Survey, cargo and rescue crews keep asking us for a drone that carries a real load to places a vehicle can't reach. I'd like us to build one: an octocopter with its eight rotors in one level, flown through a camera in the nose. Plan on 120 a year. It has to lift 15 kg of payload, and take-off mass will be up to 33 kg with pack, legs and load. The bare machine should weigh 7 kg without battery and legs. Hovering at 33 kg may draw 5.8 kW at most. For gusts it needs at least 1.8 times its weight in thrust, for a few seconds at a time.

The crews keep the gear they own. Their packs are 12-cell lithium, 44.4 V nominal and 50.4 V full, 22 Ah, with two anti-spark XT90-S sockets, and they strap on top. Legs and load carriers bolt up under the hub with four M4 screws on a 192 x 232 mm rectangle. Their carrying cradles are for the 1290 mm class, measured across opposite motor shafts. Stowed, with nothing taken off, it has to go through a 1.5 m van opening.

It works outdoors, in dust and damp, though nobody will fly it in heavy rain. If a propeller or an arm breaks, the crew must be able to change it on site with hex keys and no soldering. We're a small metal-cutting shop: we can't lay up composites, and one fitter puts each machine together.

The designer's answer:

**What each rotor has to do**

At 33 kg each rotor carries 33 x 9.81 / 8 = 40 N. I size the structure for 81 N, twice hover, which leaves something over the 1.8 that is asked.

The cradle puts the rotors on a 645 mm radius, so neighbours stand 2 x 645 x sin 22.5° = 494 mm apart. An 18 inch (457 mm) propeller leaves 37 mm between discs. A 19 inch one leaves 11 mm, which is too little for arms that flex. Going smaller costs power, because hover power rises as the diameter falls: if 18 inches just makes 5.8 kW, 17 inches needs 6.1 kW. So it is 18 inches, with 165 mm pitch.

I estimate 5,750 rpm and 0.9 N m in hover, and 8,150 rpm and 1.8 N m at 81 N. Direct drive suits that. A 62 x 18 mm outrunner stator wound for 200 rpm/V runs at 8,880 rpm unloaded on 44.4 V and gives 0.048 N m/A. It is good for 1.4 N m steadily (30 A) and 3.0 N m at its peak. Hover sits inside the steady rating; full thrust doesn't, so it is for bursts only.

**Arms and hub**

At the outer clamp, 81 N on a 466 mm lever bends an arm with 37.7 N m. I choose a bought roll-wrapped carbon tube, 28 x 24 mm and 470 mm long. Across its key holes the section modulus is about 830 mm³, so the stress is 46 MPa, and perhaps three times that at the hole edges. The same tube in aluminium would weigh 207 g against 120 g, or 0.7 kg more per machine.

For the hub I compare one thick plate with two thin ones. A single 3.8 mm plate would take that moment in bending at about 370 MPa across the 53 mm lobe and its three screw holes. Two 1.9 mm plates of 7075, 38.9 mm apart between their middles, take it as a couple of 970 N each, or 12 MPa. If a tube works in its clamps, the plates also bend between the clamp rows; I estimate up to 220 MPa there, against a yield near 500. The pair wins at the same weight, and the boards live between the plates. We can laser-cut 7075 sheet but can't lay up carbon plate.

Each arm root has two split clamps, 36 mm apart, milled from 6061. They see about 1.05 and 1.13 kN. A screw through each crown reaches 1.6 mm into the 2 mm tube wall, so a slipping clamp can't let the motor tilt by more than about a degree. At the tip, a milled mount takes 38 mm of tube and grips it with two pinch screws. A 3 mm spring pin notches the side of the tube without entering the bore, which I need for wires.

The payload hangs on four aluminium posts between the arm roots, tapped M4 and screwed to both plates. Each carries 37 N in hover.

**Getting thrust out of a spinning bell**

We buy the wound stator, the magnet ring and the bearings, and turn the pieces that hold them. Thrust goes from the propeller through two M3 screws into a flange on the shaft, down to a retainer under the lower bearing, and up through that bearing into a shoulder of the motor base. No press fit or glue joint carries it. Two 698 bearings stand 18 mm apart between centres, with a wave washer for preload.

**Blades**

A one-piece propeller could be parked square to its arm, but its tips would stick out 228 mm to each side of the arm, where they get knocked. I use two hinged blades that fold inward over the arm, where one strap holds both. A hinged blade can also give way when it hits something, and its mould is half as long.

The price is the hinge. A 24 g blade with its mass centred about 92 mm out pulls 1.61 kN at 8,150 rpm. On a 6 mm post held only from below, that is 1,610 N x 4.5 mm = 7.2 N m, or about 340 MPa. So a top plate holds the post's upper end and takes about half the pull. A curved spring washer presses each blade with 33 N, so it stays where it is put.

The blades are moulded in PA6-GF30; at 1,920 a year, a mould for each hand makes sense. The eye is 8 mm thick round its bush and sees 19 MPa on average, and I estimate four times that at the bore.

**Power and wires**

Hover takes 5,800 / 44.4 = 130 A, or 16 A an arm. Full thrust takes up to 400 A, or 50 A an arm, inside the 60 A of the arm and motor plugs. The two XT90s carry only 180 A steadily. The flight controller must therefore be set to allow full thrust for 5 s and then hold the total to 180 A. As power goes with thrust to the 1.5, that is (180/130)^(2/3) = 1.24 times hover thrust. In those 5 s each 90 A battery plug sees 200 A; whether it stands that has to be worked out from its maker's data before release.

The speed controllers could sit in the hub, but there is no moving air there. I tie them to the side of each tube, 490 to 548 mm out, under the propeller disc, in finned housings cut from an extrusion. Supply and signal wires run inside the tube, turn in the hollow mount and come back to the controller. Plastic bushes keep them off the carbon edges. A distribution board in the middle has one socket and one fuse per arm. The flight controller sits above it on rubber dampers and an insulating tray. The camera looks out between the plates at the nose, and the video antenna stands at the tail.

**Putting it together**

The fitter builds rotors, motors, arms and propellers on the bench and balances the rotors and propellers there. The bottom plate gets its posts, lower clamps and boards. Arms are laid in from above one at a time, clamped from below and plugged in. The top plate goes on after them, so it can come off without freeing an arm. The four front and rear arm plugs are reached under the centre cover, and the side ones through windows in the bottom plate.

**Against the brief**

- Payload 15 kg, take-off 33 kg: the masses aren't shown to fit yet; the lift is to be tested. The bare machine and payload come to 23.5 kg, which leaves 9.5 kg for pack, legs and carrier; the crews' own gear has to be weighed against that.
- Bare mass 7 kg: missed. Hub 1.6, arms 8 x 0.56, rotors 8 x 0.19 and blades 16 x 0.02 make 7.9 kg, plus about 0.6 kg of wire. Stators, tubes and mounts weigh most. I see no cheap cure: would 8.5 kg do, within the same 33 kg?
- Hover at 5.8 kW: to be tested; my estimate lands on the limit with nothing spare. If it draws more, the blade's pitch or section must change.
- Thrust 1.8 times weight: to be tested. I estimate 2.0 at nominal voltage; a low pack is the hard case, because 8,150 rpm alone needs 40.8 V.
- Pack: met for voltage (12 cells, where the controllers take 14), plugs (two XT90) and straps (slots 46 mm long). If one plug is loose, the other sees 130 A against its 90 A. One sensor round both plus leads wouldn't show that, so they run 15 mm apart, each through its own, and the flight controller is to be set to refuse take-off on one plug and to land if one fails. How long a single plug lasts at 130 A is still open and must be tested against the time a landing takes.
- M4 pattern, 192 x 232 mm: met, if the carrier clears the 3 mm screw heads under the plate.
- Eight rotors in one level, 1290 mm between shafts: met, all at one height and 2 x 645 mm across.
- 1.5 m opening: met at 1,360 mm over the bells, with the blades folded in and held by a strap round each arm. Eight hook-and-loop straps, 20 x 300 mm, must still be added to the parts list. Nothing else stops a rotor from turning.
- Nose camera: met.
- Dust and damp: to be tested. The controllers are potted and the bearings shielded, but the hub is open at its sides, so its boards need a protective coating, which isn't in the model yet.
- Site repair: met for a propeller and, though slow, for an arm; missed if the arm's wires short. A propeller is two screws, but either hand fits every motor, so a mix-up is possible. Each blade therefore has a raised arrow, and the top plate has one at each arm: with a blade turned in over its arm, the two must point the same way. The crew first runs a new arm without its propeller, and the side of the bell toward the hub must move as the arrow points. An arm needs no soldering, but lifting the top plate means 52 screws and the cover's four. Drawing the tube out through slackened clamps may avoid that; to be tested. If a broken arm's wires short, its fuse blows too, and that is soldered to the distribution board. The crew then lifts the top plate and changes the whole board for a spare with its leads already on, which takes hex keys, a cutter and two new cable ties. To cure that, the fuse must become a plug-in one within reach.
- No lay-up: met; the carbon is bought as cut tube. One fitter for 120 a year: to be tested, as I haven't worked out the hours.

Two more risks are mine. At full thrust 40 N of lift acts about 135 mm beyond the blade's shank. In a shank of 18 x 5 mm with rounded edges that would be about 93 MPa in bending. The spin relieves this as the blade bows, but adds some 19 MPa of pull, in a nylon that holds 110 MPa when damp, so the blades need a spin and fatigue test before anyone stands near them. Unrelieved, these add up to 112 MPa, so the shank is 7.8 mm thick and tapers into the blade as far as 80 mm from the shaft: 93 x (5/7.8)² + 19 x 5/7.8 = 50 MPa, for 2.5 g more a blade. Where the taper ends, I estimate 70 MPa. And a single fuse in the motor supply would stop all eight rotors if it blew. Each arm has its own on the distribution board, 60 A for the 50 A bursts, so that a short stops only one rotor.

The question of mass holds up the release until you answer it.

design.py (build123d, millimetres) builds the pieces and their assembly, and ends with product, the parts list, where each made piece names the folder of its shop programs. Its other words: bodies: what moves as one, the first standing still; joins: how the copies of a body hold; joints: a tree, each at 0 in the pose drawn; holds_by: the pair that keeps a setting, or hand, or load; stops: copies that meet at the end of a range; cables: drawn only; order: each copy with the way it comes from, and how far; show: about six seconds of the product at work; in_place: wound, tied or threaded where it sits; yearly: how many are made in a year; spec: the ratings, loads, sizes and flows of such a product; drives: what moves each axis; tools: tool points with their payload; balances: it walks, flies, swims or balances; tolerances: datums, sizes and fits that matter, by piece. Part 1 of 3:

FILE: design.py
"""Eight-arm heavy-lift multirotor. The nose points to -y; arms count clockwise from it, seen from above."""

import functools
import math

from build123d import *


# ---------------------------------------------------------------- layout
ARMS = 8
MOTOR_R = 645
ARM_ANGLES = [270 - 360 / ARMS * (k + 0.5) for k in range(ARMS)]
SPINS = [1, -1] * (ARMS // 2)  # 1: counterclockwise from above
PARKED = [4, -2, -2, -1, -2, 1, 2, -4]

# ---------------------------------------------------------------- screws (ISO 273 clearance holes, ISO 10642 heads)
M2_CLEAR, M25_CLEAR, M3_CLEAR, M4_CLEAR = 2.4, 2.9, 3.4, 4.5
M25_CORE, M3_CORE, M4_CORE = 2.05, 2.5, 3.3
M25_SINK, M3_SINK = 5.6, 6.72
PITCH = {2: 0.4, 2.5: 0.45, 3: 0.5, 4: 0.7}
EDGE = 0.3  # broken edges
LEAD_IN = 0.5

# ---------------------------------------------------------------- hub
PLATE_T = 1.9
HUB_FLAT = 168
LOBE_R, LOBE_W, LOBE_FLARE = 187, 46, 22.5
PLATE_FILLET, LOBE_BLEND, TAB_BLEND = 4, 12, 8
TAB_W, TAB_HOLE_X = 44, 15
REAR_TAB, REAR_TAB_HOLE = 183, 175
FRONT_TAB, FRONT_TAB_HOLE = 192, 183
STRAP_L, STRAP_WIDE, STRAP_NARROW = 46, 10, 6
SIDE_STRAP = (89, 70)
NARROW_STRAP_Y, WIDE_STRAP_Y = 79, 105
WINDOW_H, WINDOW_Y = 24, 107
PANEL_HALF, PANEL_SLOT, PANEL_SLOT_Y = 30, (5, 33), 36.5
PACK_PAD, PACK_PAD_X = (9, 38), 32  # rubber, as high as the cover, so that a pack lies flat on both
BRACKET_X, BRACKET_Y, BRACKET_SLOT = 13, 134, 7  # camera in front, video transmitter behind
TIE_SLOT_Y = (125, 149)
COVER_W, COVER_L, COVER_T, COVER_R = 96, 140, 2.5, 10
COVER_SCREW = (40, 58)
OPENING = ((86, 100), (64, 130))  # the boards and the four front and rear arm plugs are reached through it
ARROW, ARROW_R, ARROW_DEEP = (26, 12), 161, 0.2  # engraved midway between the clamp rows; shows which way a blade passes over its arm
POST_D, POST_THREAD = 6.35, 7.5
HARD_POINT = (96, 116)  # 4 x M4 under the hub, for the load carrier or the legs
HARD_POST_D, HARD_THREAD = 7.938, 12
BAY_R, BAY_CORNER, SPINE_W, SPOKE_W, SHELF = 128, 7, 44, 16, (82, 48)  # windows of the bottom plate; the four side arm plugs are reached through them

# ---------------------------------------------------------------- arm tube and root clamps
TUBE_D, TUBE_BORE = 28, 24
CLAMP_ROWS = (143, 179)
CLAMP_T, CLAMP_W, CLAMP_H, CLAMP_GAP, CLAMP_SCREW_Y = 8, 42, 37, 0.8, 17
CLAMP_THREAD = (7, 10)  # of an upper clamp, for the top plate's screws and for the clamp screws
TUBE_START, TUBE_L = CLAMP_ROWS[0] - CLAMP_T / 2, 470
GUIDE_PLAY, GUIDE_WALL, GUIDE_LIP, GUIDE_L, GUIDE_DRAFT = 0.2, 1.2, 2, 44, 0.5

Z_BELLY = 3  # with no legs fitted, it rests on the heads of the clamp screws
Z_DECK = Z_BELLY + PLATE_T
Z_ARM = Z_DECK + CLAMP_H / 2
Z_ROOF = Z_DECK + CLAMP_H
Z_TOP = Z_ROOF + PLATE_T

# ---------------------------------------------------------------- motor mount (x from the motor's axis, z from the tube's)
MOUNT_D, MOUNT_H, MOUNT_WALL, MOUNT_DECK = 60, 32, 1.6, 2.5
NECK_X, NECK_W = -46, 36
SOCKET_X, SOCKET_D, SOCKET_BORE = -74, 32, TUBE_D + 0.12  # takes a tube that is 0.1 over
TUBE_END = TUBE_START + TUBE_L - MOTOR_R
SEAT_X = TUBE_END + GUIDE_LIP
POCKET_X, POCKET_R = SEAT_X + 2, 6.5
PIN_X, PIN_Y, PIN_D, PIN_SPRING = -42, 14.5, 3, 0.08  # spring pin ISO 8752 as fitted, a cotter in a notch of the tube's wall that leaves the bore free
LUG_Y, LUG_TOP, LUG_BOTTOM, LUG_R, LUG_ROOT = 23.5, 5, -7, 1, 3.3
PINCH_X, PINCH_Y, PINCH_SEAT = (-69, -59), 19.5, 6.35
RELIEF_D = 12.7  # between the lug and the body
SLIT_W, SLIT_SAW, SLIT_END = 1.2, 40, (-58, 32)
LID_SEAM, LID_H, LID_EDGE, LID_DRAFT = -4, 9, 2.5, 3
LID_T, LID_SCREW_Y, LID_BOSS_R, LID_THREAD, LID_GAP = 1.5, 22, 3.5, 7.5, 0.3
LID_WELL, LID_WELL_WALL = 6.4, 1.2
LID_VENT, LID_VENT_PITCH = (5, 26), 11
LEAD_TIE_X = -49.5  # holds the motor plug and the supply leads down, clear of the bell
TROUGH_Y, TROUGH_Z, TROUGH_END, TROUGH_R = -12.3, 9.3, -22, 3.3  # the supply leads leave below the deck
HATCH_X, HATCH_W = -13, 10  # where the trough opens into the hollow; the arm plug passes it
SLEEVE, SLEEVE_WALL, SLEEVE_X = (13.2, 6.4), 0.9, (-52, -28)
AIR_R, AIR_W, AIR_ARC, AIR_ANGLES = 23, 7, 36, (-40, 40, 135)  # cooling windows

# ---------------------------------------------------------------- motor (z from the mount's top face)
BOLT_R = 15  # 4 x M4 on a 30 circle
PILOT_D, PILOT_H, PILOT_PLAY = 22, 2, 0.05
BASE_T, BOSS_D, COLUMN_D = 3, 37, 25
BASE_NOTCH_X, BASE_NOTCH_W = -19, 18
DOWEL_X, DOWEL_D, DOWEL_L, DOWEL_CLEAR = 16, 2, 14, 2.5  # clocks the stator to the base, and the base to the mount
BEARING_BORE, BEARING_D, BEARING_W, BEARING_RING, BALL_D = 8, 19, 6, 11.5, 3.2  # 698
BEARING_Z, SEAT_PLAY = (-PILOT_H, 16), 0.02  # the seats leave 0.01 to 0.03 for retaining compound
COLUMN_TOP, COLUMN_BORE = BEARING_Z[1] + BEARING_W, 16.5
STATOR_D, STACK, STATOR_Z, SLOTS = 62, 18, 8, 24
YOKE_R, TOOTH_W, SHOE_W, SHOE_T = 21, 2.5, 6.2, 1
COIL_W, END_TURN = 5.2, 2.7
BOND = 0.04  # glue gap on the diameter
AIR_GAP, MAGNETS, MAGNET_W = 0.4, 28, 5.8
BELL_D, BELL_TOP, BELL_T, BELL_RIM, BELL_EDGE = 70, 32, 2, 3, 1.2
BELL_WEB, BELL_HUB_D, BELL_SCREW_Y = 1.4, 20, 5.5
PUTTY, PUTTY_ARC = (1.4, 3), 30  # its place and length are found on the balancing machine
RING_BORE, RING_Z = 66.4, 7
SPIGOT_H, SPIGOT_BORE = 2.5, 64
BELL_UNDER = BELL_TOP - BELL_RIM - SPIGOT_H
WAVE_T = 0.5
COLLAR_D, COLLAR_Z = 10.5, COLUMN_TOP + WAVE_T
FLANGE_D, FLANGE_Z, FLANGE_TOP = 16, COLLAR_Z + 0.5, BELL_TOP - BELL_T
FLANGE_THREAD, FLANGE_SPARE = 4.8, 0.8
NOSE_D, NOSE_PILOT, NOSE_PLAY = 4, 2.5, 0.02
SHAFT_THREAD = 9
RETAINER_D, RETAINER_T = 11, 3

# ---------------------------------------------------------------- propeller, 18 x 6.5 inch (z from the bell's top face)
PROP_D, PROP_PITCH = 457, 165
PIVOT_X = 18.5
PROP_SCREW_X = 5
FORK_W, FORK_T = 17, 4
FORK_L = 2 * PIVOT_X + FORK_W
PIVOT_D, PIVOT_PLAY, PIVOT_PRESS, PIVOT_THREAD, PIVOT_SPARE = 6, 0.04, 0.03, 7.2, 1.2
PIVOT_HEAD, PIVOT_RECESS = (7.5, 0.8), (8, 1)
BUSH_D, BUSH_L = 8, 6  # wrapped bush ISO 3547
EYE_D, EYE_T, EYE_DRAFT = 20, 8, 2
EYE_BOSS_D, EYE_RIM_T = 16, 5.4  # the eye is thickest round the bush, where it is strained most
WASHER_D, WASHER_T = 16, 0.5
SPRING_D, SPRING_ROOM = 15, 0.8  # for the curved spring washer that gives each blade its friction
SPRING_Z = FORK_T + EYE_T + 2 * WASHER_T
FORK_TOP = SPRING_Z + SPRING_ROOM
BLADE_Z = FORK_T + WASHER_T + EYE_T / 2
STOP_Y, STOP_R = 4.4, 0.5  # lugs that stop a folded blade
STRAP_T, STRAP_END, STRAP_WAIST, STRAP_HOLE = 1.9, 16, 13, 6  # the propeller screws go in and out through its two middle holes
FOLD = (-95, 95)
# radius, leading edge, trailing edge, thickness, share of the full twist, bluntness of the section
BLADE_ROWS = [
    (19, 9, -9, 7.4, 0, 1),
    (24, 9, -9, 7.6, 0, 1),
    (30, 9, -9, 7.8, 0, 1),
    (38, 10, -10.5, 7.6, 0.15, 0.75),
    (48, 11.5, -13.5, 7, 0.45, 0.4),
    (59, 13, -16.5, 6, 0.72, 0.15),
    (70, 14.5, -19, 5, 0.88, 0.03),
    (80, 15, -20.5, 4.2, 0.96, 0),
    (91, 15.5, -20, 4, 1, 0),
    (105, 15.5, -18.5, 3.8, 1, 0),
    (122, 15, -16.5, 3.5, 1, 0),
    (140, 14.5, -14.5, 3.2, 1, 0),
    (160, 13.5, -12.5, 2.9, 1, 0),
    (180, 12.5, -10.5, 2.6, 1, 0),
    (198, 11.5, -8.5, 2.3, 1, 0),
    (212, 10.5, -7, 2.1, 1, 0),
    (221, 9.5, -6, 1.9, 1, 0),
    (226, 8, -5, 1.7, 1, 0),
    (PROP_D / 2, 5, -3, 1.5, 1, 0),
]
TRAILING_LAND = 0.8
CAMBER = 0.06  # of the chord
BLADE_ARROW, BLADE_ARROW_R, BLADE_ARROW_Z = (10, 6), 31.5, (3, 4.5)  # raised on the shank, toward the leading edge

# ---------------------------------------------------------------- speed controller (x along the arm from its middle, z from the tube's axis)
ESC_R, ESC_L = 519, 58
ESC_Y, ESC_TOP, ESC_BOTTOM = (2, -32), 18.5, -14
ESC_ROOF, ESC_FLOOR, ESC_WALL_Y, ESC_FIN_Y = 15.5, -12.5, -26.5, -28
ESC_HORN_Y, ESC_FOOT_Y = -11, -17
GROOVES, GROOVE_PITCH, GROOVE_W, GROOVE_DEEP, GROOVE_END = 5, 10, 4.8, 1.5, -19
FIN_SLOTS, FIN_PITCH, FIN_SLOT_W, FIN_SLOT_TOP = 7, 7.5, 4.8, 13
PAD, PAD_T, PAD_SQUEEZE, FET_T, PCB_T = (48, 22), 1, 0.2, 1.5, 1.6
ESC_BOARD, ESC_NUT_D, ESC_SCREW_X = (54, 26), 4.2, 2 * FIN_PITCH  # two screws lie deep between the fins and draw the board onto its pad
ESC_BOARD_Y = ESC_WALL_Y + PAD_T - PAD_SQUEEZE + FET_T + PCB_T
POTTING_Y = -19  # level of the resin
ESC_PAD_X, PHASE_Z, SUPPLY_Z, SIGNAL_Z = 23, (12, 8.2, 4.4), (0, -4.9), -9  # where its leads are soldered
MR60, MR60_PITCH, MR60_L, MR60_NOSE = (20, 8), 6, (16, 8), 7  # three-pole motor plug and its socket
TIE_W, TIE_T, TIE_HEAD = 3.6, 1.1, (5.6, 6, 4)  # drawn as closed bands with their tails cut
TIE_X = (-2 * GROOVE_PITCH, 0, 2 * GROOVE_PITCH)

# ---------------------------------------------------------------- electronics in the hub
PDB_FLAT, PDB_T, PDB_POST, PDB_HOLE = 40, 3.5, 22, 3.2
PDB_TONGUE_W, PDB_TONGUE_Y, PDB_FILLET = 56, 75, 2
INLETS, INLET_HOLE = ((3.2, 56), (17, 68)), 5.2  # the two plus leads share a plated slot, the minus leads have a hole on each side
XT60_PIN_R, XT60_PITCH, XT60_W, XT60_H = PDB_FLAT - 8, 7.2, 15.6, 8.2
XT60_PLUG_L, XT60_HOLE, XT60_PIN = 16, 2.7, (2.5, 3)
FUSE, FUSE_R = (12, 10, 5), 23  # one behind each arm's socket
AUX_AT, SENSE_AT = (36, 0), (-36, 0)
SPACER_H, TRAY_POST_H, TRAY_W, TRAY_T, TRAY_HOLE = 4, 12, 54, 2, 16
STACK_PITCH = 30.5  # flight controller pattern
DAMPER_D, DAMPER_H, FC_W = 8, 8, 42
Z_PDB = Z_DECK + SPACER_H
Z_TRAY = Z_PDB + PDB_T + TRAY_POST_H
Z_FC = Z_TRAY + TRAY_T + DAMPER_H
HALL_Y, HALL_SCREW_X = 94, 14
BEC_X, BEC_SCREW_Y = 96, 18
RX_Y, COMPASS_Y, TAPE_T = -100, -150, 1  # the compass lies as far from the battery leads as the hub allows
AERIAL_X, AERIAL_FOOT, AERIAL_WHIP = 163, (7, 8), (3, 32)  # one at each side of the hub, whose plates shield the other half of the horizon
GNSS, GNSS_SCREW_X, GNSS_POST_H = (36, 22), 14.5, 30  # it looks up through the rear window
VTX_Y, VTX_W, VTX_H = 140, 36, 13
CAMERA_W, CAMERA_Y, LENS_D, LENS_L = 19, -146, 14, 11  # micro camera, 19 wide with M2 side screws
CRADLE_W, CRADLE_T, CHEEK_T, CHEEK_R, CRADLE_BOSS = 36, 3, 2.5, 6, 8.5
INSERT_D, INSERT_L = 4, 5.7

# ---------------------------------------------------------------- wires, antenna and battery plugs
BATTERY_WIRE, ARM_WIRE, PHASE_WIRE, SIGNAL_WIRE, COAX, FINE_COAX = 6.3, 4.5, 3.5, 2, 2.2, 1.4  # 8, 12 and 14 AWG silicone; twisted 26 AWG; RG178; 1.37 coaxial
ANCHOR_X, ANCHOR_Y, ANCHOR_SPAN = 22, 142, 15.3  # strain relief of the battery leads
SMA_Y, SMA_D, SMA_HOLE, SMA_AF, SMA_PITCH = 174, 6.35, 6.5, 8, 0.706  # SMA, 1/4-36
SMA_OUT, SMA_NUT_T, SMA_GRIP, SMA_PLUG_L = 9, 2, 5, 11
MAST_D, MAST_H, CAP_D, CAP_H = 5.5, 142, 35, 15
XT90 = (21, 30, 10)
BATTERY_PLUGS = [((-61, 240, 20), 22), ((31, 248, 30), 8)]  # where the leads end, and the heading from +y

UP = (Align.CENTER, Align.CENTER, Align.MIN)
DOWN = (Align.CENTER, Align.CENTER, Align.MAX)


def polar(r, angle):
    return r * math.cos(math.radians(angle)), r * math.sin(math.radians(angle))


def corners(x, y):
    return [(x, y), (-x, y), (-x, -y), (x, -y)]


def turned(x, y, angle):
    (a, b), (c, d) = polar(x, angle), polar(y, angle + 90)
    return a + c, b + d


def tangent_point(point, r, side):
    """Where a line from the point touches a circle about the origin."""
    return polar(r, math.degrees(math.atan2(point[1], point[0]) + side * math.acos(r / math.hypot(*point))))


def half_section(points):
    """A turned piece's section, as (radius, z)."""
    with BuildSketch(Plane.XZ) as section:
        Polygon(*points, align=None)
    return section.sketch


def turn_arrow(length, width):
    """Points toward +y."""
    tip, neck, stem = length / 2, (length - width) / 2, width / 6
    with BuildSketch() as shape:
        Polygon((0, tip), (-width / 2, neck), (-stem, neck), (-stem, -tip), (stem, -tip), (stem, neck), (width / 2, neck), align=None)
    return shape.sketch


CLAMP_HOLES = [turned(r, y, a) for a in ARM_ANGLES for r in CLAMP_ROWS for y in (-CLAMP_SCREW_Y, CLAMP_SCREW_Y)]
KEY_HOLES = [polar(r, a) for a in ARM_ANGLES for r in CLAMP_ROWS]
MOTOR_BOLTS = [polar(BOLT_R, a) for a in (45, 135, 225, 315)]
PROP_SCREWS = [(PROP_SCREW_X, 0), (-PROP_SCREW_X, 0)]
BELL_SCREWS = [(0, BELL_SCREW_Y), (0, -BELL_SCREW_Y)]


# ================================================================ hub
def hub_outline(tab):
    """An octagon with a lobe over each arm, and a tab that reaches to y = tab."""
    with BuildSketch() as outline:
        RegularPolygon(HUB_FLAT, ARMS, major_radius=False, rotation=180 / ARMS)
        root = LOBE_W / 2 + (LOBE_R - CLAMP_ROWS[0]) * math.tan(math.radians(LOBE_FLARE))
        with PolarLocations(0, ARMS, ARM_ANGLES[0]):
            Polygon((CLAMP_ROWS[0], -root), (LOBE_R, -LOBE_W / 2), (LOBE_R, LOBE_W / 2), (CLAMP_ROWS[0], root), align=None)
        with Locations((0, tab / 2)):
            Rectangle(TAB_W, abs(tab))
        on_flat = [v for v in outline.vertices() if math.hypot(v.X, v.Y) < HUB_FLAT / math.cos(math.pi / ARMS)]
        tips = [v for v in outline.vertices() if v not in on_flat]
        fillet([v for v in on_flat if abs(v.X) > TAB_W / 2 + 1], LOBE_BLEND)
        fillet([v for v in outline.vertices() if v in on_flat], TAB_BLEND)
        fillet([v for v in outline.vertices() if v in tips], PLATE_FILLET)
    return outline.sketch


PANEL_EDGES = [(x, side) for x in (SIDE_STRAP[0], -SIDE_STRAP[0]) for side in (1, -1)]


def make_top_plate():
    with BuildPart() as plate:
        with BuildSketch() as face:
            add(hub_outline(REAR_TAB))
            for opening in OPENING:
                RectangleRounded(*opening, COVER_R, mode=Mode.SUBTRACT)
            fillet([v for v in face.vertices() if abs(abs(v.X) - OPENING[1][0] / 2) + abs(abs(v.Y) - OPENING[0][1] / 2) < 0.01], 0.9)
            with Locations(*corners(*SIDE_STRAP), (0, -WIDE_STRAP_Y)):
                SlotOverall(STRAP_L, STRAP_WIDE, mode=Mode.SUBTRACT)
            with Locations((0, NARROW_STRAP_Y), (0, -NARROW_STRAP_Y)):
                SlotOverall(STRAP_L, STRAP_NARROW, mode=Mode.SUBTRACT)
            with Locations((0, WINDOW_Y)):
                RectangleRounded(STRAP_L, WINDOW_H, PLATE_FILLET, mode=Mode.SUBTRACT)
            with Locations(*[(x + side * PANEL_HALF, y) for x, side in PANEL_EDGES for y in (PANEL_SLOT_Y, -PANEL_SLOT_Y)]):
                SlotOverall(PANEL_SLOT[1], PANEL_SLOT[0], rotation=90, mode=Mode.SUBTRACT)
            with Locations(*corners(BRACKET_X, BRACKET_Y), *[(0, y) for y in TIE_SLOT_Y]):
                SlotOverall(BRACKET_SLOT, M3_CLEAR, mode=Mode.SUBTRACT)
            with Locations(*[(0, -y) for y in TIE_SLOT_Y]):
                SlotOverall(STRAP_WIDE, M3_CLEAR, rotation=90, mode=Mode.SUBTRACT)
        extrude(amount=PLATE_T)
        with Locations(Plane.XY.offset(PLATE_T)):
            with Locations(*CLAMP_HOLES, *KEY_HOLES, *corners(*HARD_POINT), *corners(*COVER_SCREW)):
                Hole(M3_CLEAR / 2)
            with Locations((TAB_HOLE_X, REAR_TAB_HOLE), (-TAB_HOLE_X, REAR_TAB_HOLE)):
                Hole(M4_CLEAR / 2)
            with Locations((0, SMA_Y)):
                Hole(SMA_HOLE / 2)
        for angle, spin in zip(ARM_ANGLES, SPINS):
            extrude(Plane.XY.offset(PLATE_T) * Rot(0, 0, angle) * Pos(ARROW_R, 0) * Rot(0, 0, 90 + 90 * spin) * turn_arrow(*ARROW), amount=ARROW_DEEP, dir=(0, 0, -1), mode=Mode.SUBTRACT)
    return plate.part


def make_pack_pad():
    with BuildPart() as pad:
        with BuildSketch():
            RectangleRounded(*PACK_PAD, 2)
        extrude(amount=COVER_T)
    return pad.part


HALL_SCREWS = [(HALL_SCREW_X, HALL_Y), (-HALL_SCREW_X, HALL_Y)]
BEC_SCREWS = [(BEC_X, BEC_SCREW_Y), (BEC_X, -BEC_SCREW_Y)]
GNSS_SCREWS = [(GNSS_SCREW_X, WINDOW_Y), (-GNSS_SCREW_X, WINDOW_Y)]
AERIALS = [(AERIAL_X, 0), (-AERIAL_X, 0)]
POSTS = corners(*COVER_SCREW)
BOTTOM_SCREWS = [*POSTS, *HALL_SCREWS, *BEC_SCREWS, *GNSS_SCREWS, *AERIALS, *KEY_HOLES]
TOP_SCREWS = [*corners(BRACKET_X, BRACKET_Y), *corners(*HARD_POINT), *CLAMP_HOLES, *KEY_HOLES]
PDB_POSTS = corners(PDB_POST, PDB_POST)
ANCHOR_HOLES = [(side * ANCHOR_X + x, ANCHOR_Y) for side in (1, -1) for x in (-ANCHOR_SPAN / 2, ANCHOR_SPAN / 2)]
DAMPERS = corners(STACK_PITCH / 2, STACK_PITCH / 2)


def bays():
    """The windows between a spine, four spokes under the standoffs, the regulator's shelf and a guard under the distribution board."""
    with BuildSketch() as windows:
        Circle(BAY_R)
        add(board_outline(), mode=Mode.SUBTRACT)
        Rectangle(SPINE_W, 2 * HUB_FLAT, mode=Mode.SUBTRACT)
        for x, y in POSTS[:2]:
            Rectangle(2 * HUB_FLAT, SPOKE_W, rotation=math.degrees(math.atan2(y, x)), mode=Mode.SUBTRACT)
        with Locations((SHELF[0], 0)):
            RectangleRounded(BAY_R, SHELF[1], BAY_CORNER, align=(Align.MIN, Align.CENTER), mode=Mode.SUBTRACT)
        offset(amount=-BAY_CORNER)
        offset(amount=BAY_CORNER)  # rounds every corner
    return windows.sketch


def make_bottom_plate():
    with BuildPart() as plate:
        with BuildSketch():
            add(hub_outline(-FRONT_TAB))
            add(bays(), mode=Mode.SUBTRACT)
        extrude(amount=PLATE_T)
        with Locations(Plane.XY.offset(PLATE_T)):
            with Locations(*CLAMP_HOLES, *BOTTOM_SCREWS, *PDB_POSTS):
                Hole(M3_CLEAR / 2)
            with Locations((TAB_HOLE_X, -FRONT_TAB_HOLE), (-TAB_HOLE_X, -FRONT_TAB_HOLE), *ANCHOR_HOLES, *corners(*HARD_POINT)):
                Hole(M4_CLEAR / 2)
    return plate.part


def make_centre_cover():
    """Its screws lie flush, as the pack rests on it."""
    with BuildPart() as cover:
        with BuildSketch():
            RectangleRounded(COVER_W, COVER_L, COVER_R)
        extrude(amount=COVER_T)
        with Locations(*[(x, y, COVER_T) for x, y in corners(*COVER_SCREW)]):
            CounterSinkHole(M3_CLEAR / 2, M3_SINK / 2, counter_sink_angle=90)
    return cover.part


def make_controller_tray():
    """Insulates the flight controller from the power wiring."""
    with BuildPart() as tray:
        with BuildSketch():
            RectangleRounded(TRAY_W, TRAY_W, TRAY_W / 2 - PDB_POST)
            Circle(TRAY_HOLE / 2, mode=Mode.SUBTRACT)
            with Locations(*PDB_POSTS, *DAMPERS):
                Circle(M3_CLEAR / 2, mode=Mode.SUBTRACT)
        extrude(amount=TRAY_T)
    return tray.part


def tapped_hole(d, core, thread, at=Plane.XY, spare=2):
    """What a tap and its drill take out of a blind hole that runs toward -z of the plane."""
    point = core / 2 / math.tan(math.radians(59))
    with BuildPart() as hole:
        revolve(half_section([(0, 0), (0, -thread - spare - point), (core / 2, -thread - spare), (core / 2, -thread), (d / 2, -thread), (d / 2, 0)]), Axis.Z)
    return at * hole.part


def make_hub_standoff():
    with BuildPart() as post:
        Cylinder(POST_D / 2, CLAMP_H, align=UP)
        chamfer(post.edges().filter_by(GeomType.CIRCLE), EDGE)
        add(tapped_hole(3, M3_CORE, POST_THREAD, Plane.XY.offset(CLAMP_H)), mode=Mode.SUBTRACT)
        add(tapped_hole(3, M3_CORE, POST_THREAD, Plane.YX), mode=Mode.SUBTRACT)
    return post.part


def make_payload_post():
    """Hands a quarter of the load to both plates, between two arm roots."""
    with BuildPart() as post:
        Cylinder(HARD_POST_D / 2, CLAMP_H, align=UP)
        chamfer(post.edges().filter_by(GeomType.CIRCLE), EDGE)
        add(tapped_hole(3, M3_CORE, POST_THREAD, Plane.XY.offset(CLAMP_H)), mode=Mode.SUBTRACT)
        add(tapped_hole(4, M4_CORE, HARD_THREAD, Plane.YX), mode=Mode.SUBTRACT)
    return post.part


def clamp_outline():
    with BuildSketch() as outline:
        with Locations((0, -CLAMP_GAP / 2)):
            Rectangle(CLAMP_W, (CLAMP_H - CLAMP_GAP) / 2, align=(Align.CENTER, Align.MAX))
        fillet(outline.vertices(), 1)
        Circle(TUBE_D / 2, mode=Mode.SUBTRACT)
        fillet([v for v in outline.vertices() if abs(v.X) < TUBE_D / 2], LEAD_IN)
    return outline.sketch


def make_lower_clamp():
    """The tube runs along x. A screw in the crown holds the clamp on its plate, and its tip keys the tube."""
    with BuildPart() as clamp:
        extrude(Plane.YZ * clamp_outline(), amount=CLAMP_T / 2, both=True)
        Hole(3 / 2)
        with Locations((0, CLAMP_SCREW_Y, 0), (0, -CLAMP_SCREW_Y, 0)):
            Hole(M3_CLEAR / 2)
    return clamp.part


def make_upper_clamp():
    """Drawn bore up. Screws from under the bottom plate draw it onto the tube; the top plate has short screws of its own."""
    with BuildPart() as clamp:
        extrude(Plane.YZ * clamp_outline(), amount=CLAMP_T / 2, both=True)
        Hole(3 / 2)
        with Locations((0, CLAMP_SCREW_Y, -CLAMP_H / 2), (0, -CLAMP_SCREW_Y, -CLAMP_H / 2)):
            Cylinder(M3_CORE / 2, CLAMP_H, align=UP, mode=Mode.SUBTRACT)
            Cylinder(3 / 2, CLAMP_THREAD[0], align=UP, mode=Mode.SUBTRACT)
            with Locations((0, 0, (CLAMP_H - CLAMP_GAP) / 2)):
                Cylinder(3 / 2, CLAMP_THREAD[1], align=DOWN, mode=Mode.SUBTRACT)
    return clamp.part


def make_arm_tube():
    """Roll-wrapped carbon tube. It is bought cut, with its key holes and the cotter's notch drilled in one jig; their play lets the motor be set level."""
    with BuildPart() as tube:
        with BuildSketch(Plane.YZ):
            Circle(TUBE_D / 2)
            Circle(TUBE_BORE / 2, mode=Mode.SUBTRACT)
        extrude(amount=TUBE_L)
        with Locations(*[(r - TUBE_START, 0, 0) for r in CLAMP_ROWS]):
            Cylinder(M3_CLEAR / 2, 2 * TUBE_D, mode=Mode.SUBTRACT)
        with Locations((MOTOR_R + PIN_X - TUBE_START, PIN_Y, 0)):
            Cylinder(PIN_D / 2 + 0.1, 2 * TUBE_D, mode=Mode.SUBTRACT)
    return tube.part


def make_wire_guide():
    """A bush in each end of the tube, with its lip on z = 0. It keeps the wires off the carbon edge and the key screws, and lets the arm plug through."""
    outside, lip, taper = (TUBE_BORE - GUIDE_PLAY) / 2, TUBE_D / 2 - LEAD_IN, GUIDE_L * math.tan(math.radians(GUIDE_DRAFT))
    bore = outside - GUIDE_WALL
    with BuildPart() as guide:
        revolve(half_section([(bore + 1, GUIDE_LIP), (bore, GUIDE_LIP - 1), (bore - taper, -GUIDE_L), (outside - taper, -GUIDE_L), (outside, 0), (lip, 0), (lip, GUIDE_LIP)]), Axis.Z)
    return guide.part


# ================================================================ motor mount
def teardrop(inset=0, cut_at=NECK_X):
    """The mount seen from above: a circle that tapers to the neck."""
    neck, touch = (NECK_X, NECK_W / 2), tangent_point((NECK_X, NECK_W / 2), MOUNT_D / 2, -1)
    with BuildSketch() as shape:
        with BuildLine():
            Polyline(touch, neck, (neck[0], -neck[1]), (touch[0], -touch[1]))
            ThreePointArc((touch[0], -touch[1]), (MOUNT_D / 2, 0), touch)
        make_face()
        if inset:
            offset(amount=-inset, kind=Kind.INTERSECTION)
        if cut_at > NECK_X:
            with Locations((cut_at, 0)):
                Rectangle(MOUNT_D, MOUNT_D, align=(Align.MAX, Align.CENTER), mode=Mode.SUBTRACT)
    return shape.sketch


LID_SCREWS = [(0, LID_SCREW_Y), (0, -LID_SCREW_Y)]
RELIEF_AT = [neck + RELIEF_D / MOUNT_D * touch for neck, touch in zip((NECK_X, NECK_W / 2), tangent_point((NECK_X, NECK_W / 2), MOUNT_D / 2, -1))]


def mount_pocket():
    with BuildSketch() as pocket:
        add(teardrop(MOUNT_WALL, POCKET_X))
        with Locations((0, MOUNT_D / 2), (0, -MOUNT_D / 2)):
            SlotCenterToCenter(MOUNT_D - 2 * LID_SCREW_Y, 2 * LID_BOSS_R, rotation=90, mode=Mode.SUBTRACT)
        offset(amount=-POCKET_R)
        offset(amount=POCKET_R)  # leaves every corner with the cutter's radius
    return pocket.sketch


def air_windows():
    with BuildSketch() as windows:
        for angle in AIR_ANGLES:
            SlotArc(Edge.make_circle(AIR_R, start_angle=angle - AIR_ARC / 2, end_angle=angle + AIR_ARC / 2), AIR_W)
    return windows.sketch


def trough():
    """A rebate along the neck's upper corner, which ends in a hatch through the deck."""
    with BuildSketch() as shape:
        with Locations((TROUGH_END, TROUGH_Y)):
            RectangleRounded(TROUGH_END - NECK_X + TROUGH_R, MOUNT_D / 3, TROUGH_R, align=(Align.MAX, Align.MAX))
        with Locations((HATCH_X, TROUGH_Y)):
            RectangleRounded(MOUNT_D / 2, HATCH_W, TROUGH_R, align=(Align.MAX, Align.MAX))
    return shape.sketch


def socket_outline():
    """The socket with its pinch lug, as (y, z)."""
    with BuildSketch() as outline:
        Circle(SOCKET_D / 2)
        with Locations((0, LUG_BOTTOM)):
            Rectangle(LUG_Y, LUG_TOP - LUG_BOTTOM, align=(Align.MIN, Align.MIN))
        fillet(outline.vertices().group_by(Axis.X)[-1], LUG_R)
        fillet([v for v in outline.vertices() if 0 < v.X < SOCKET_D / 2 - 0.1], LUG_ROOT)
    return outline.sketch


def make_motor_mount():
    top = MOUNT_H / 2
    with BuildPart() as mount:
        extrude(teardrop(), amount=top, both=True)
        extrude(Plane.YZ.offset(SOCKET_X) * socket_outline(), amount=NECK_X - SOCKET_X)
        with Locations((*RELIEF_AT, 0)):
            Cylinder(RELIEF_D / 2, MOUNT_H, mode=Mode.SUBTRACT)
        # hollow from below, with a step for the cover
        extrude(Plane.XY.offset(top - MOUNT_DECK) * mount_pocket(), amount=MOUNT_H, dir=(0, 0, -1), mode=Mode.SUBTRACT)
        with Locations((POCKET_X, 0, LID_SEAM)):
            Box(2 * MOUNT_D, 2 * MOUNT_D, top, align=(Align.MIN, Align.CENTER, Align.MAX), mode=Mode.SUBTRACT)
        for x, y in LID_SCREWS:
            add(tapped_hole(3, M3_CORE, LID_THREAD, Plane((x, y, LID_SEAM), z_dir=(0, 0, -1))), mode=Mode.SUBTRACT)
        # seat of the tube, with a shoulder to stop on
        with Locations(Plane.YZ):
            seat = [(0, SOCKET_X), (SOCKET_BORE / 2 + LEAD_IN, SOCKET_X), (SOCKET_BORE / 2, SOCKET_X + LEAD_IN), (SOCKET_BORE / 2, SEAT_X), (TUBE_BORE / 2, SEAT_X), (TUBE_BORE / 2, POCKET_X + 1), (0, POCKET_X + 1)]
            add(Solid.revolve(half_section(seat).face(), 360, Axis.Z), mode=Mode.SUBTRACT)
        # deck: pilot, motor screws, dowel and air
        with BuildSketch(Plane.XY.offset(top)):
            Circle(PILOT_D / 2)
            with Locations(*MOTOR_BOLTS):
                Circle(M4_CLEAR / 2)
            with Locations((DOWEL_X, 0)):
                Circle(DOWEL_CLEAR / 2)
            add(air_windows())
        extrude(amount=-MOUNT_DECK, mode=Mode.SUBTRACT)
        chamfer(mount.edges().group_by(Axis.Z)[-1].filter_by(lambda e: e.geom_type == GeomType.CIRCLE and abs(e.radius - PILOT_D / 2) < 0.01), EDGE)
        extrude(Plane.XY.offset(top) * trough(), amount=top - TROUGH_Z, dir=(0, 0, -1), mode=Mode.SUBTRACT)
        with Locations((PIN_X, PIN_Y, 0)):
            Cylinder(PIN_D / 2, 2 * MOUNT_H, mode=Mode.SUBTRACT)
        # pinch slit, with the saw's run-out
        with BuildSketch():
            with Locations((SOCKET_X, SLIT_END[1])):
                SlotCenterToCenter(2 * (SLIT_END[0] - SOCKET_X), SLIT_SAW)
        extrude(amount=SLIT_W / 2, both=True, mode=Mode.SUBTRACT)
        with Locations(*[(x, PINCH_Y, 0) for x in PINCH_X]):
            Cylinder(M3_CLEAR / 2, LUG_TOP, align=UP, mode=Mode.SUBTRACT)
            with Locations((0, 0, LUG_TOP)):
                Cylinder(PINCH_SEAT / 2, top, align=UP, mode=Mode.SUBTRACT)
            Cylinder(3 / 2, top, align=DOWN, mode=Mode.SUBTRACT)
    return mount.part


def lid_body(wall=0):
    """The cover's outside, or the room inside such a wall, hanging from its rim on z = 0."""
    with BuildPart() as body:
        extrude(teardrop(wall), amount=LID_H - wall, dir=(0, 0, -1), taper=LID_DRAFT)
        fillet(body.faces().sort_by(Axis.Z)[0].edges().filter_by(lambda e: e.bounding_box().size.X > 1), LID_EDGE - wall)
        split(bisect_by=Plane((POCKET_X + LID_GAP, 0, 0), z_dir=(1, 0, math.tan(math.radians(LID_DRAFT)))))
    return body.part


def lid_wells(wall=0):
    """The sunk seats of its screws, or the bosses round them."""
    depth, r = LID_H - (0 if wall else LID_T), LID_WELL / 2 + wall
    with BuildPart() as wells:
        with Locations(*[(x, y, -LID_H) for x, y in LID_SCREWS]):
            Cone(r, r - depth * math.tan(math.radians(1)), depth, align=UP)
    return wells.part


def make_mount_cover():
    """A cup under the mount, open toward the neck. The motor's air comes in through its slots, and water drains there."""
    with BuildPart() as lid:
        add(lid_body())
        add(lid_body(LID_T) - lid_wells(LID_WELL_WALL), mode=Mode.SUBTRACT)
        add(lid_wells(), mode=Mode.SUBTRACT)
        with BuildSketch():
            with Locations(*LID_SCREWS):
                Circle(M3_CLEAR / 2)
            with GridLocations(LID_VENT_PITCH, 0, 4, 1):
                SlotOverall(LID_VENT[1], LID_VENT[0], rotation=90)
        extrude(amount=-LID_H, mode=Mode.SUBTRACT)
    return lid.part


SLEEVE_AT = (TROUGH_Y - SLEEVE[0] / 2, TROUGH_Z + SLEEVE[1] / 2)


def make_lead_sleeve():
    """Drawn flat round the supply pair and the signal lead, along x."""
    with BuildPart() as sleeve:
        with BuildSketch(Plane.YZ):
            SlotOverall(*SLEEVE)
            SlotOverall(*(size - 2 * SLEEVE_WALL for size in SLEEVE), mode=Mode.SUBTRACT)
        extrude(amount=SLEEVE_X[1] - SLEEVE_X[0])
    return sleeve.part


# ================================================================ motor
def base_notch():
    """Lets the phase leads out under the bell."""
    with BuildSketch() as notch:
        with Locations((BASE_NOTCH_X, 0)):
            RectangleRounded(MOUNT_D / 3, BASE_NOTCH_W, 3, align=(Align.MAX, Align.CENTER))
    return notch.sketch


def make_motor_base():
    pilot, column, seat, bore = (PILOT_D - PILOT_PLAY) / 2, (COLUMN_D - BOND) / 2, (BEARING_D + SEAT_PLAY) / 2, COLUMN_BORE / 2
    low, high = BEARING_Z[0] + BEARING_W, BEARING_Z[1]
    with BuildPart() as base:
        revolve(half_section([
            (seat + EDGE, -PILOT_H), (pilot - EDGE, -PILOT_H), (pilot, EDGE - PILOT_H), (pilot, 0), (MOUNT_D / 2 - EDGE, 0), (MOUNT_D / 2, EDGE),
            (MOUNT_D / 2, BASE_T - EDGE), (MOUNT_D / 2 - EDGE, BASE_T), (BOSS_D / 2, BASE_T), (BOSS_D / 2, STATOR_Z), (column, STATOR_Z),
            (column, COLUMN_TOP - LEAD_IN), (column - LEAD_IN, COLUMN_TOP), (seat + EDGE, COLUMN_TOP), (seat, COLUMN_TOP - EDGE), (seat, high),
            (bore, high), (bore, low), (seat, low), (seat, EDGE - PILOT_H)]), Axis.Z)
        with BuildSketch():
            add(air_windows())
            add(base_notch())
        extrude(amount=BASE_T, mode=Mode.SUBTRACT)
        with Locations(*MOTOR_BOLTS):
            Cylinder(4 / 2, STATOR_Z, align=UP, mode=Mode.SUBTRACT)
        with Locations((DOWEL_X, 0)):
            Cylinder(DOWEL_D / 2, STATOR_Z, align=UP, mode=Mode.SUBTRACT)
    return base.part


def make_dowel():
    with BuildPart() as dowel:  # ISO 2338
        Cylinder(DOWEL_D / 2, DOWEL_L, align=UP)
        chamfer(dowel.edges().filter_by(GeomType.CIRCLE), 0.2)
    return dowel.part


def make_stator():
    with BuildPart() as core:
        with BuildSketch():
            Circle(STATOR_D / 2)
            Circle(STATOR_D / 2 - SHOE_T, mode=Mode.SUBTRACT)
            with PolarLocations(STATOR_D / 2, SLOTS, 180 / SLOTS):
                Rectangle(4 * SHOE_T, math.pi * STATOR_D / SLOTS - SHOE_W, mode=Mode.SUBTRACT)
            with PolarLocations(YOKE_R - 1, SLOTS):
                Rectangle(STATOR_D / 2 - YOKE_R + SHOE_T / 2, TOOTH_W, align=(Align.MIN, Align.CENTER))
            Circle(YOKE_R)
            Circle(COLUMN_D / 2, mode=Mode.SUBTRACT)
            for angle in range(0, 360, 90):
                SlotArc(Edge.make_circle(16.6, start_angle=angle + 17, end_angle=angle + 73), 4.6, mode=Mode.SUBTRACT)
            with Locations((DOWEL_X, 0)):
                Circle(DOWEL_CLEAR / 2, mode=Mode.SUBTRACT)
        extrude(amount=STACK)
        chamfer(core.edges().filter_by(lambda e: e.geom_type == GeomType.CIRCLE and abs(e.radius - COLUMN_D / 2) < 0.01), LEAD_IN)
    return core.part


def make_winding():
    """A coil on each tooth, and the ring of their links below."""
    with BuildPart() as coil:
        with BuildSketch(Plane.YZ.offset(YOKE_R + 0.2)):
            with Locations((0, STACK / 2)):
                RectangleRounded(COIL_W, STACK + 2 * END_TURN, 2.2)
                Rectangle(TOOTH_W, STACK, mode=Mode.SUBTRACT)
        extrude(amount=STATOR_D / 2 - SHOE_T - YOKE_R - 0.5)
    with BuildPart() as winding:
        with PolarLocations(0, SLOTS):
            add(coil.part)
        revolve(half_section([(YOKE_R - 1, 0.2 - END_TURN), (YOKE_R + 1, 0.2 - END_TURN), (YOKE_R + 1, -0.5), (YOKE_R - 1, -0.5)]), Axis.Z)
    return winding.part


MAGNET_H = 2 * (BELL_UNDER - STATOR_Z) - STACK


def make_magnet_ring():
    """28 arc magnets in a thin comb that spaces them."""
    inner, outer = STATOR_D / 2 + AIR_GAP, (RING_BORE - BOND) / 2
    with BuildPart() as ring:
        with BuildSketch():
            Circle(outer)
            Circle(inner, mode=Mode.SUBTRACT)
            with PolarLocations(outer - 0.5, MAGNETS):
                Rectangle(outer - inner, 2 * math.pi * inner / MAGNETS - MAGNET_W, align=(Align.MAX, Align.CENTER), mode=Mode.SUBTRACT)
        extrude(amount=MAGNET_H)
    return ring.part


RING_H = BELL_TOP - BELL_RIM - RING_Z


def make_flux_ring():
    with BuildPart() as ring:
        Cylinder(BELL_D / 2, RING_H, align=UP)
        Cylinder(RING_BORE / 2, RING_H, align=UP, mode=Mode.SUBTRACT)
        chamfer(ring.edges().filter_by(GeomType.CIRCLE), EDGE)
    return ring.part


BELL_H = BELL_TOP - BELL_UNDER


def make_bell():
    """From its underside up. The spigot is bonded into the flux ring; two sunk screws, hidden by the yoke, hold the hub on the shaft's flange."""
    spigot, hub, web = (RING_BORE - BOND) / 2, BELL_H - BELL_T, BELL_H - BELL_WEB
    with BuildPart() as bell:
        revolve(half_section([
            (SPIGOT_BORE / 2, 0), (spigot - EDGE, 0), (spigot, EDGE), (spigot, SPIGOT_H), (BELL_D / 2, SPIGOT_H), (BELL_D / 2, BELL_H), (NOSE_D / 2, BELL_H),
            (NOSE_D / 2, hub + EDGE), (NOSE_D / 2 + EDGE, hub), (BELL_HUB_D / 2, hub), (BELL_HUB_D / 2, web), (SPIGOT_BORE / 2, web)]), Axis.Z)
        fillet(bell.edges().filter_by(GeomType.CIRCLE).group_by(Axis.Z)[-1].sort_by(SortBy.RADIUS)[-1], BELL_EDGE)
        with Locations(Plane.XY.offset(BELL_H)):
            with Locations(*PROP_SCREWS):
                Hole(M3_CLEAR / 2)
            with Locations(*BELL_SCREWS):
                CounterSinkHole(M25_CLEAR / 2, M25_SINK / 2, counter_sink_angle=90)
    return bell.part


def make_balance_putty():
    """A bead inside the bell's spigot, where spinning presses it home. It brings the rotor to G6.3 of ISO 21940, 1.2 g mm."""
    rim = SPIGOT_BORE / 2
    with BuildPart() as putty:
        revolve(half_section([(rim, 0), (rim, -PUTTY[1]), (rim - PUTTY[0], PUTTY[0] - PUTTY[1]), (rim - PUTTY[0], 0)]), Axis.Z, PUTTY_ARC)
    return putty.part


def make_shaft():
    """The propeller is screwed to its flange, so no fit or bond carries the thrust."""
    journal, pilot, end = BEARING_BORE / 2, (NOSE_D - NOSE_PLAY) / 2, BELL_TOP + NOSE_PILOT
    with BuildPart() as shaft:
        revolve(half_section([
            (0, BEARING_Z[0]), (journal - EDGE, BEARING_Z[0]), (journal, BEARING_Z[0] + EDGE), (journal, COLLAR_Z), (COLLAR_D / 2, COLLAR_Z), (COLLAR_D / 2, FLANGE_Z),
            (FLANGE_D / 2, FLANGE_Z), (FLANGE_D / 2, FLANGE_TOP), (pilot, FLANGE_TOP), (pilot, end - LEAD_IN), (pilot - LEAD_IN, end), (0, end)]), Axis.Z)
        for d, core, places in ((3, M3_CORE, PROP_SCREWS), (2.5, M25_CORE, BELL_SCREWS)):
            for x, y in places:
                add(tapped_hole(d, core, FLANGE_THREAD, Plane((x, y, FLANGE_TOP)), FLANGE_SPARE), mode=Mode.SUBTRACT)
        add(tapped_hole(3, M3_CORE, SHAFT_THREAD, Plane((0, 0, BEARING_Z[0]), z_dir=(0, 0, -1))), mode=Mode.SUBTRACT)
    return shaft.part


def make_retainer():
    """Carries the rotor's thrust into the lower bearing's inner ring."""
    with BuildPart() as retainer:
        Cylinder(RETAINER_D / 2, RETAINER_T, align=DOWN)
        chamfer(retainer.edges().filter_by(GeomType.CIRCLE).sort_by(Axis.Z)[-1], EDGE)
        CounterSinkHole(M3_CLEAR / 2, M3_SINK / 2, counter_sink_angle=90)
    return retainer.part


def plain_ring(bore, outside, height):
    with BuildPart() as ring:
        with BuildSketch():
            Circle(outside / 2)
            Circle(bore / 2, mode=Mode.SUBTRACT)
        extrude(amount=height)
    return ring.part


BALL_R = (BEARING_BORE + BEARING_D) / 4


def make_bearing_inner_ring():
    with BuildPart() as ring:
        add(plain_ring(BEARING_BORE, BEARING_RING, BEARING_W))
        with Locations((0, 0, BEARING_W / 2)):
            Torus(BALL_R, BALL_D / 2 + 0.03, mode=Mode.SUBTRACT)
    return ring.part


def make_bearing_outer_ring():
    """With its shields."""
    with BuildPart() as ring:
        add(plain_ring(BEARING_RING + 0.1, BEARING_D, BEARING_W))
        chamfer(ring.edges().filter_by(GeomType.CIRCLE).group_by(SortBy.RADIUS)[-1], EDGE)
        with Locations((0, 0, BEARING_W / 2)):
            Torus(BALL_R, BALL_D / 2)  # the row of balls
    return ring.part


def make_wave_washer():
    return plain_ring(BEARING_BORE + 0.2, 11, WAVE_T)  # its waves are drawn as the room they fill


# ================================================================ propeller
PIVOTS = [(PIVOT_X, 0), (-PIVOT_X, 0)]


def stop_lugs():
    """Their end faces lie flat along the shank of a folded blade."""
    lean, shank = math.radians(FOLD[1] - 90), BLADE_ROWS[0][1] + 0.03
    inner, outer = (PIVOT_X - shank / math.cos(lean) - y * math.tan(lean) for y in (STOP_Y, FORK_W / 2))
    with BuildSketch() as lugs:
        Polygon((inner, STOP_Y), (outer, FORK_W / 2), (-outer, FORK_W / 2), (-inner, STOP_Y), align=None)
        fillet(lugs.vertices(), STOP_R)
        mirror(about=Plane.XZ)
    return lugs.sketch


def make_propeller_yoke():
    with BuildPart() as yoke:
        with BuildSketch():
            SlotOverall(FORK_L, FORK_W)
        extrude(amount=FORK_T)
        extrude(stop_lugs(), amount=FORK_TOP, dir=(0, 0, 1))
        with Locations(Plane.YX):
            with Locations(*[(y, x) for x, y in PROP_SCREWS]):
                Hole(M3_CLEAR / 2)
            with Locations(*[(y, x) for x, y in PIVOTS]):
                CounterBoreHole(PIVOT_D / 2, PIVOT_RECESS[0] / 2, PIVOT_RECESS[1])
            CounterSinkHole(NOSE_D / 2, NOSE_D / 2 + EDGE, counter_sink_angle=90)
    return yoke.part


PIVOT_TOP = FORK_TOP + STRAP_T


def make_pivot_post():
    """Pressed into the yoke from below. Its top lies in the top plate, so that it carries the blade's pull in double shear."""
    head, seat, journal, neck = PIVOT_HEAD[0] / 2, (PIVOT_D + PIVOT_PRESS) / 2, (PIVOT_D - PIVOT_PLAY) / 2, PIVOT_RECESS[1]
    with BuildPart() as post:
        revolve(half_section([
            (0, neck - PIVOT_HEAD[1]), (head, neck - PIVOT_HEAD[1]), (head, neck), (seat, neck), (seat, FORK_T - EDGE), (journal, FORK_T),
            (journal, PIVOT_TOP - EDGE), (journal - EDGE, PIVOT_TOP), (0, PIVOT_TOP)]), Axis.Z)
        add(tapped_hole(4, M4_CORE, PIVOT_THREAD, Plane.XY.offset(PIVOT_TOP), PIVOT_SPARE), mode=Mode.SUBTRACT)
    return post.part


def make_propeller_top_plate():
    with BuildPart() as plate:
        with BuildSketch() as outline:
            Rectangle(2 * PIVOT_X, STRAP_WAIST)
            with Locations(*PIVOTS):
                Circle(STRAP_END / 2)
            fillet([v for v in outline.vertices() if abs(v.X) < PIVOT_X and abs(v.Y) > 1], 6)
            with Locations(*PIVOTS):
                Circle(PIVOT_D / 2, mode=Mode.SUBTRACT)
            with Locations(*PROP_SCREWS):
                Circle(STRAP_HOLE / 2, mode=Mode.SUBTRACT)
        extrude(amount=STRAP_T)
    return plate.part


def blade_slope(r, twist):
    return twist * PROP_PITCH / (2 * math.pi * r)


def blade_arch(s, chord, blunt):
    """Height of the section's middle line over its chord, at the share s from the leading edge."""
    return (1 - blunt) * CAMBER * chord * 4.8 * s * (1 - s) ** 1.3

def blade_section(r, lead, trail, thick, twist, blunt):
    """A cambered aerofoil with a land at its trailing edge, sheared to the pitch; toward the eye it fills out."""
    def point(s, side):
        foil = 5 * (0.2969 * math.sqrt(s) - 0.126 * s - 0.3516 * s**2 + 0.2843 * s**3 - 0.1036 * s**4)
        full = (1 - (1 - 2 * s) ** 4) ** 0.5 / 2
        half = (thick - TRAILING_LAND * 0.4) * (foil + blunt * (full - foil)) + TRAILING_LAND / 2 * s
        y = lead + (trail - lead) * s
        return r - PIVOT_X, y, y * blade_slope(r, twist) + blade_arch(s, lead - trail, blunt) + side * half

    shares = [(1 - math.cos(math.pi * k / 10)) / 2 for k in range(11)]
    points = [point(s, 1) for s in shares[:0:-1]] + [point(s, -1) for s in shares]
    return Wire([Edge.make_spline([Vector(p) for p in points], parameters=list(range(len(points)))), Edge.make_line(points[-1], points[0])])


@functools.cache
def make_blade_ccw():
    """About its pivot, pointing along x, with the leading edge toward +y."""
    with BuildPart() as blade:
        add(Solid.make_loft([blade_section(*row) for row in BLADE_ROWS]))
        lean = math.tan(math.radians(EYE_DRAFT))
        upper = [(EYE_D / 2 - lean * EYE_RIM_T / 2, EYE_RIM_T / 2), (EYE_BOSS_D / 2 + EDGE, EYE_RIM_T / 2), (EYE_BOSS_D / 2, EYE_T / 2), (0, EYE_T / 2)]
        revolve(half_section([*((r, -z) for r, z in upper[::-1]), (EYE_D / 2, 0), *upper]).rotate(Axis.Z, 180), Axis.Z)
        extrude(Plane.XY.offset(BLADE_ARROW_Z[0]) * Pos(BLADE_ARROW_R - PIVOT_X, 0) * turn_arrow(*BLADE_ARROW), amount=BLADE_ARROW_Z[1] - BLADE_ARROW_Z[0], dir=(0, 0, 1))
        Cylinder(BUSH_D / 2, 2 * EYE_T, mode=Mode.SUBTRACT)
    return blade.part


def make_blade_cw():
    with BuildPart() as blade:
        add(make_blade_ccw())
        mirror(about=Plane.XZ, mode=Mode.REPLACE)
    return blade.part


def make_blade_bush():
    with BuildPart() as bush:
        add(plain_ring(PIVOT_D, BUSH_D, BUSH_L))
        chamfer(bush.edges().filter_by(GeomType.CIRCLE).group_by(SortBy.RADIUS)[-1], EDGE)
    return bush.part


def make_blade_washer():
    return plain_ring(PIVOT_D + 0.2, WASHER_D, WASHER_T)


def make_blade_spring():
    return plain_ring(PIVOT_D + 0.4, SPRING_D, SPRING_ROOM)  # its one wave, crown down, is drawn as the room it fills


# ================================================================ speed controller
def housing_profile():
    """The extrusion, as (y, z): a saddle on the tube, and a channel in which the board is potted."""
    inner, outer = ESC_Y
    with BuildSketch() as profile:
        Polygon((inner, ESC_TOP), (outer, ESC_TOP), (outer, ESC_BOTTOM), (ESC_FOOT_Y, ESC_BOTTOM), (ESC_FOOT_Y, ESC_FLOOR), (ESC_WALL_Y, ESC_FLOOR),
                (ESC_WALL_Y, ESC_ROOF), (ESC_HORN_Y, ESC_ROOF), (ESC_HORN_Y, 0), (inner, 0), align=None)
        Circle(TUBE_D / 2, mode=Mode.SUBTRACT)
        fillet([v for v in profile.vertices() if v.Y in (ESC_TOP, ESC_BOTTOM) or abs(math.hypot(v.X, v.Y) - TUBE_D / 2) < 0.01], LEAD_IN)
    return profile.sketch


GROOVE_X = [GROOVE_PITCH * (k - (GROOVES - 1) / 2) for k in range(GROOVES)]
FIN_SLOT_X = [FIN_PITCH * (k - (FIN_SLOTS - 1) / 2) for k in range(FIN_SLOTS)]
ESC_MID = (ESC_ROOF + ESC_FLOOR) / 2
ESC_SCREWS = [(ESC_SCREW_X, ESC_MID), (-ESC_SCREW_X, ESC_MID)]


def make_controller_housing():
    with BuildPart() as housing:
        extrude(Plane.YZ * housing_profile(), amount=ESC_L / 2, both=True)
        # grooves across the top, each ending in a hole; the ties lie in three of them
        with BuildSketch(Plane.XY.offset(ESC_TOP)):
            with Locations(*[(x, 0) for x in GROOVE_X]):
                SlotCenterToCenter(-2 * GROOVE_END, GROOVE_W, rotation=90)
        extrude(amount=-GROOVE_DEEP, mode=Mode.SUBTRACT)
        with Locations(*[(x, GROOVE_END, ESC_TOP) for x in GROOVE_X]):
            Cylinder(GROOVE_W / 2, ESC_TOP - ESC_ROOF, align=DOWN, mode=Mode.SUBTRACT)
        # fins in the propeller's downwash
        with BuildSketch(Plane.XZ.offset(-ESC_FIN_Y)):
            with Locations(*[(x, ESC_BOTTOM) for x in FIN_SLOT_X]):
                SlotCenterToCenter(2 * (FIN_SLOT_TOP - ESC_BOTTOM), FIN_SLOT_W, rotation=90)
        extrude(amount=ESC_FIN_Y - ESC_Y[1], mode=Mode.SUBTRACT)
        with Locations(Plane.XZ.offset(-ESC_FIN_Y)):
            with Locations(*ESC_SCREWS):
                Hole(M2_CLEAR / 2, ESC_WALL_Y - ESC_FIN_Y)
    return housing.part


ESC_NUT_L = ESC_BOARD_Y + 1 - ESC_WALL_Y


@functools.cache
def make_speed_controller():
    """Board with twelve transistors and two tapped spacers toward the fins, its processor and drivers toward the tube, and two capacitors."""
    with BuildPart() as esc:
        with BuildSketch(Plane.XZ.offset(-ESC_BOARD_Y)):
            with Locations((0, ESC_MID)):
                Rectangle(*ESC_BOARD)
        extrude(amount=PCB_T)
        with BuildSketch(Plane.XZ.offset(PCB_T - ESC_BOARD_Y)):
            with Locations((0, ESC_MID)):
                with GridLocations(8, 13, 6, 2):
                    Rectangle(6, 8)
        extrude(amount=FET_T)
        with BuildSketch(Plane.XZ.offset(-ESC_BOARD_Y)):
            with Locations((-6, ESC_MID)):
                Rectangle(7, 7)
            with Locations((7, ESC_MID)):
                with GridLocations(0, 7.5, 1, 3):
                    Rectangle(5, 4)
        extrude(amount=-1.2)
        with Locations(Plane.YZ.offset(0.5 - ESC_BOARD[0] / 2)):
            with Locations((ESC_WALL_Y + 5.3, ESC_MID + 5.5), (ESC_WALL_Y + 5.3, ESC_MID - 5.5)):
                Cylinder(5, 16, align=DOWN)
        with Locations(Plane.XZ.offset(-ESC_WALL_Y)):
            with Locations(*ESC_SCREWS):
                Cylinder(ESC_NUT_D / 2, ESC_NUT_L, align=DOWN)
                Cylinder(2 / 2, ESC_NUT_L, align=DOWN, mode=Mode.SUBTRACT)
    return esc.part


def make_thermal_pad():
    """At its free thickness, on the housing's wall; the transistors sink into it."""
    with BuildPart() as pad:
        with BuildSketch(Plane.XZ.offset(-ESC_WALL_Y)):
            with Locations((0, ESC_MID)):
                Rectangle(*PAD)
            with Locations(*ESC_SCREWS):
                Circle(ESC_NUT_D / 2, mode=Mode.SUBTRACT)
        extrude(amount=-PAD_T)
    return pad.part


ESC_LEADS = [*((PHASE_WIRE, z) for z in PHASE_Z), *((ARM_WIRE, z) for z in SUPPLY_Z), (SIGNAL_WIRE, SIGNAL_Z)]


def make_potting():
    """Poured with the housing on its fins, and its ends and tie holes taped. It seals the board, the solder joints and the capacitors' legs."""
    with BuildPart() as resin:
        with Locations((0, ESC_WALL_Y, ESC_MID)):
            Box(ESC_L, POTTING_Y - ESC_WALL_Y, ESC_ROOF - ESC_FLOOR, align=(Align.CENTER, Align.MIN, Align.CENTER))
        add([make_speed_controller(), make_thermal_pad()], mode=Mode.SUBTRACT)
        with Locations(Plane.XZ.offset(-ESC_WALL_Y)):
            with Locations(*ESC_SCREWS):
                Cylinder(ESC_NUT_D / 2, ESC_NUT_L, align=DOWN, mode=Mode.SUBTRACT)
        for d, z in ESC_LEADS:
            with Locations(Plane.YZ.offset(ESC_PAD_X)):
                with Locations((ESC_BOARD_Y + d / 2, z)):
                    Cylinder(d / 2 + 0.05, ESC_L / 2, align=UP, mode=Mode.SUBTRACT)
    return resin.part


def make_motor_plug():
    """MR60 on the stator's leads, which leave it at x = 0."""
    with BuildPart() as plug:
        extrude(Plane.YZ * xt_outline(*MR60), amount=-MR60_L[0])
        extrude(Plane.YZ.offset(-MR60_L[0]) * xt_outline(MR60[0] - 2.06, MR60[1] - 2.06), amount=MR60_NOSE, mode=Mode.SUBTRACT)
    return plug.part


def make_motor_socket():
    """MR60 on the controller's leads; its nose stands out past x = 0."""
    with BuildPart() as socket:
        extrude(Plane.YZ * xt_outline(*MR60), amount=-MR60_L[1])
        extrude(Plane.YZ * xt_outline(MR60[0] - 2, MR60[1] - 2), amount=MR60_NOSE)
    return socket.part


def tie_round(radius, *points):
    """A tie about x, drawn tight round a tube and over these corners (y, z). Its head lies below."""
    a, b = tangent_point(points[0], radius, -1), tangent_point(points[-1], radius, 1)
    with BuildSketch() as loop:
        with BuildLine():
            Polyline(a, *points, b)
            ThreePointArc(b, (0, -radius), a)
        make_face()
    with BuildPart() as tie:
        with BuildSketch(Plane.YZ):
            add(loop.sketch)
            offset(amount=TIE_T)
            add(loop.sketch, mode=Mode.SUBTRACT)
        extrude(amount=TIE_W / 2, both=True)
        with Locations((0, 0, -radius - TIE_T / 2)):
            Box(*TIE_HEAD, align=DOWN)
    return tie.part


def make_cable_tie():
    """Round the tube, over the housing and down through its hole."""
    floor, down = ESC_TOP - GROOVE_DEEP, GROOVE_END + math.sqrt(GROOVE_W**2 - TIE_W**2) / 2
    return tie_round(TUBE_D / 2, (ESC_Y[0], floor), (down, floor), (down, ESC_ROOF))
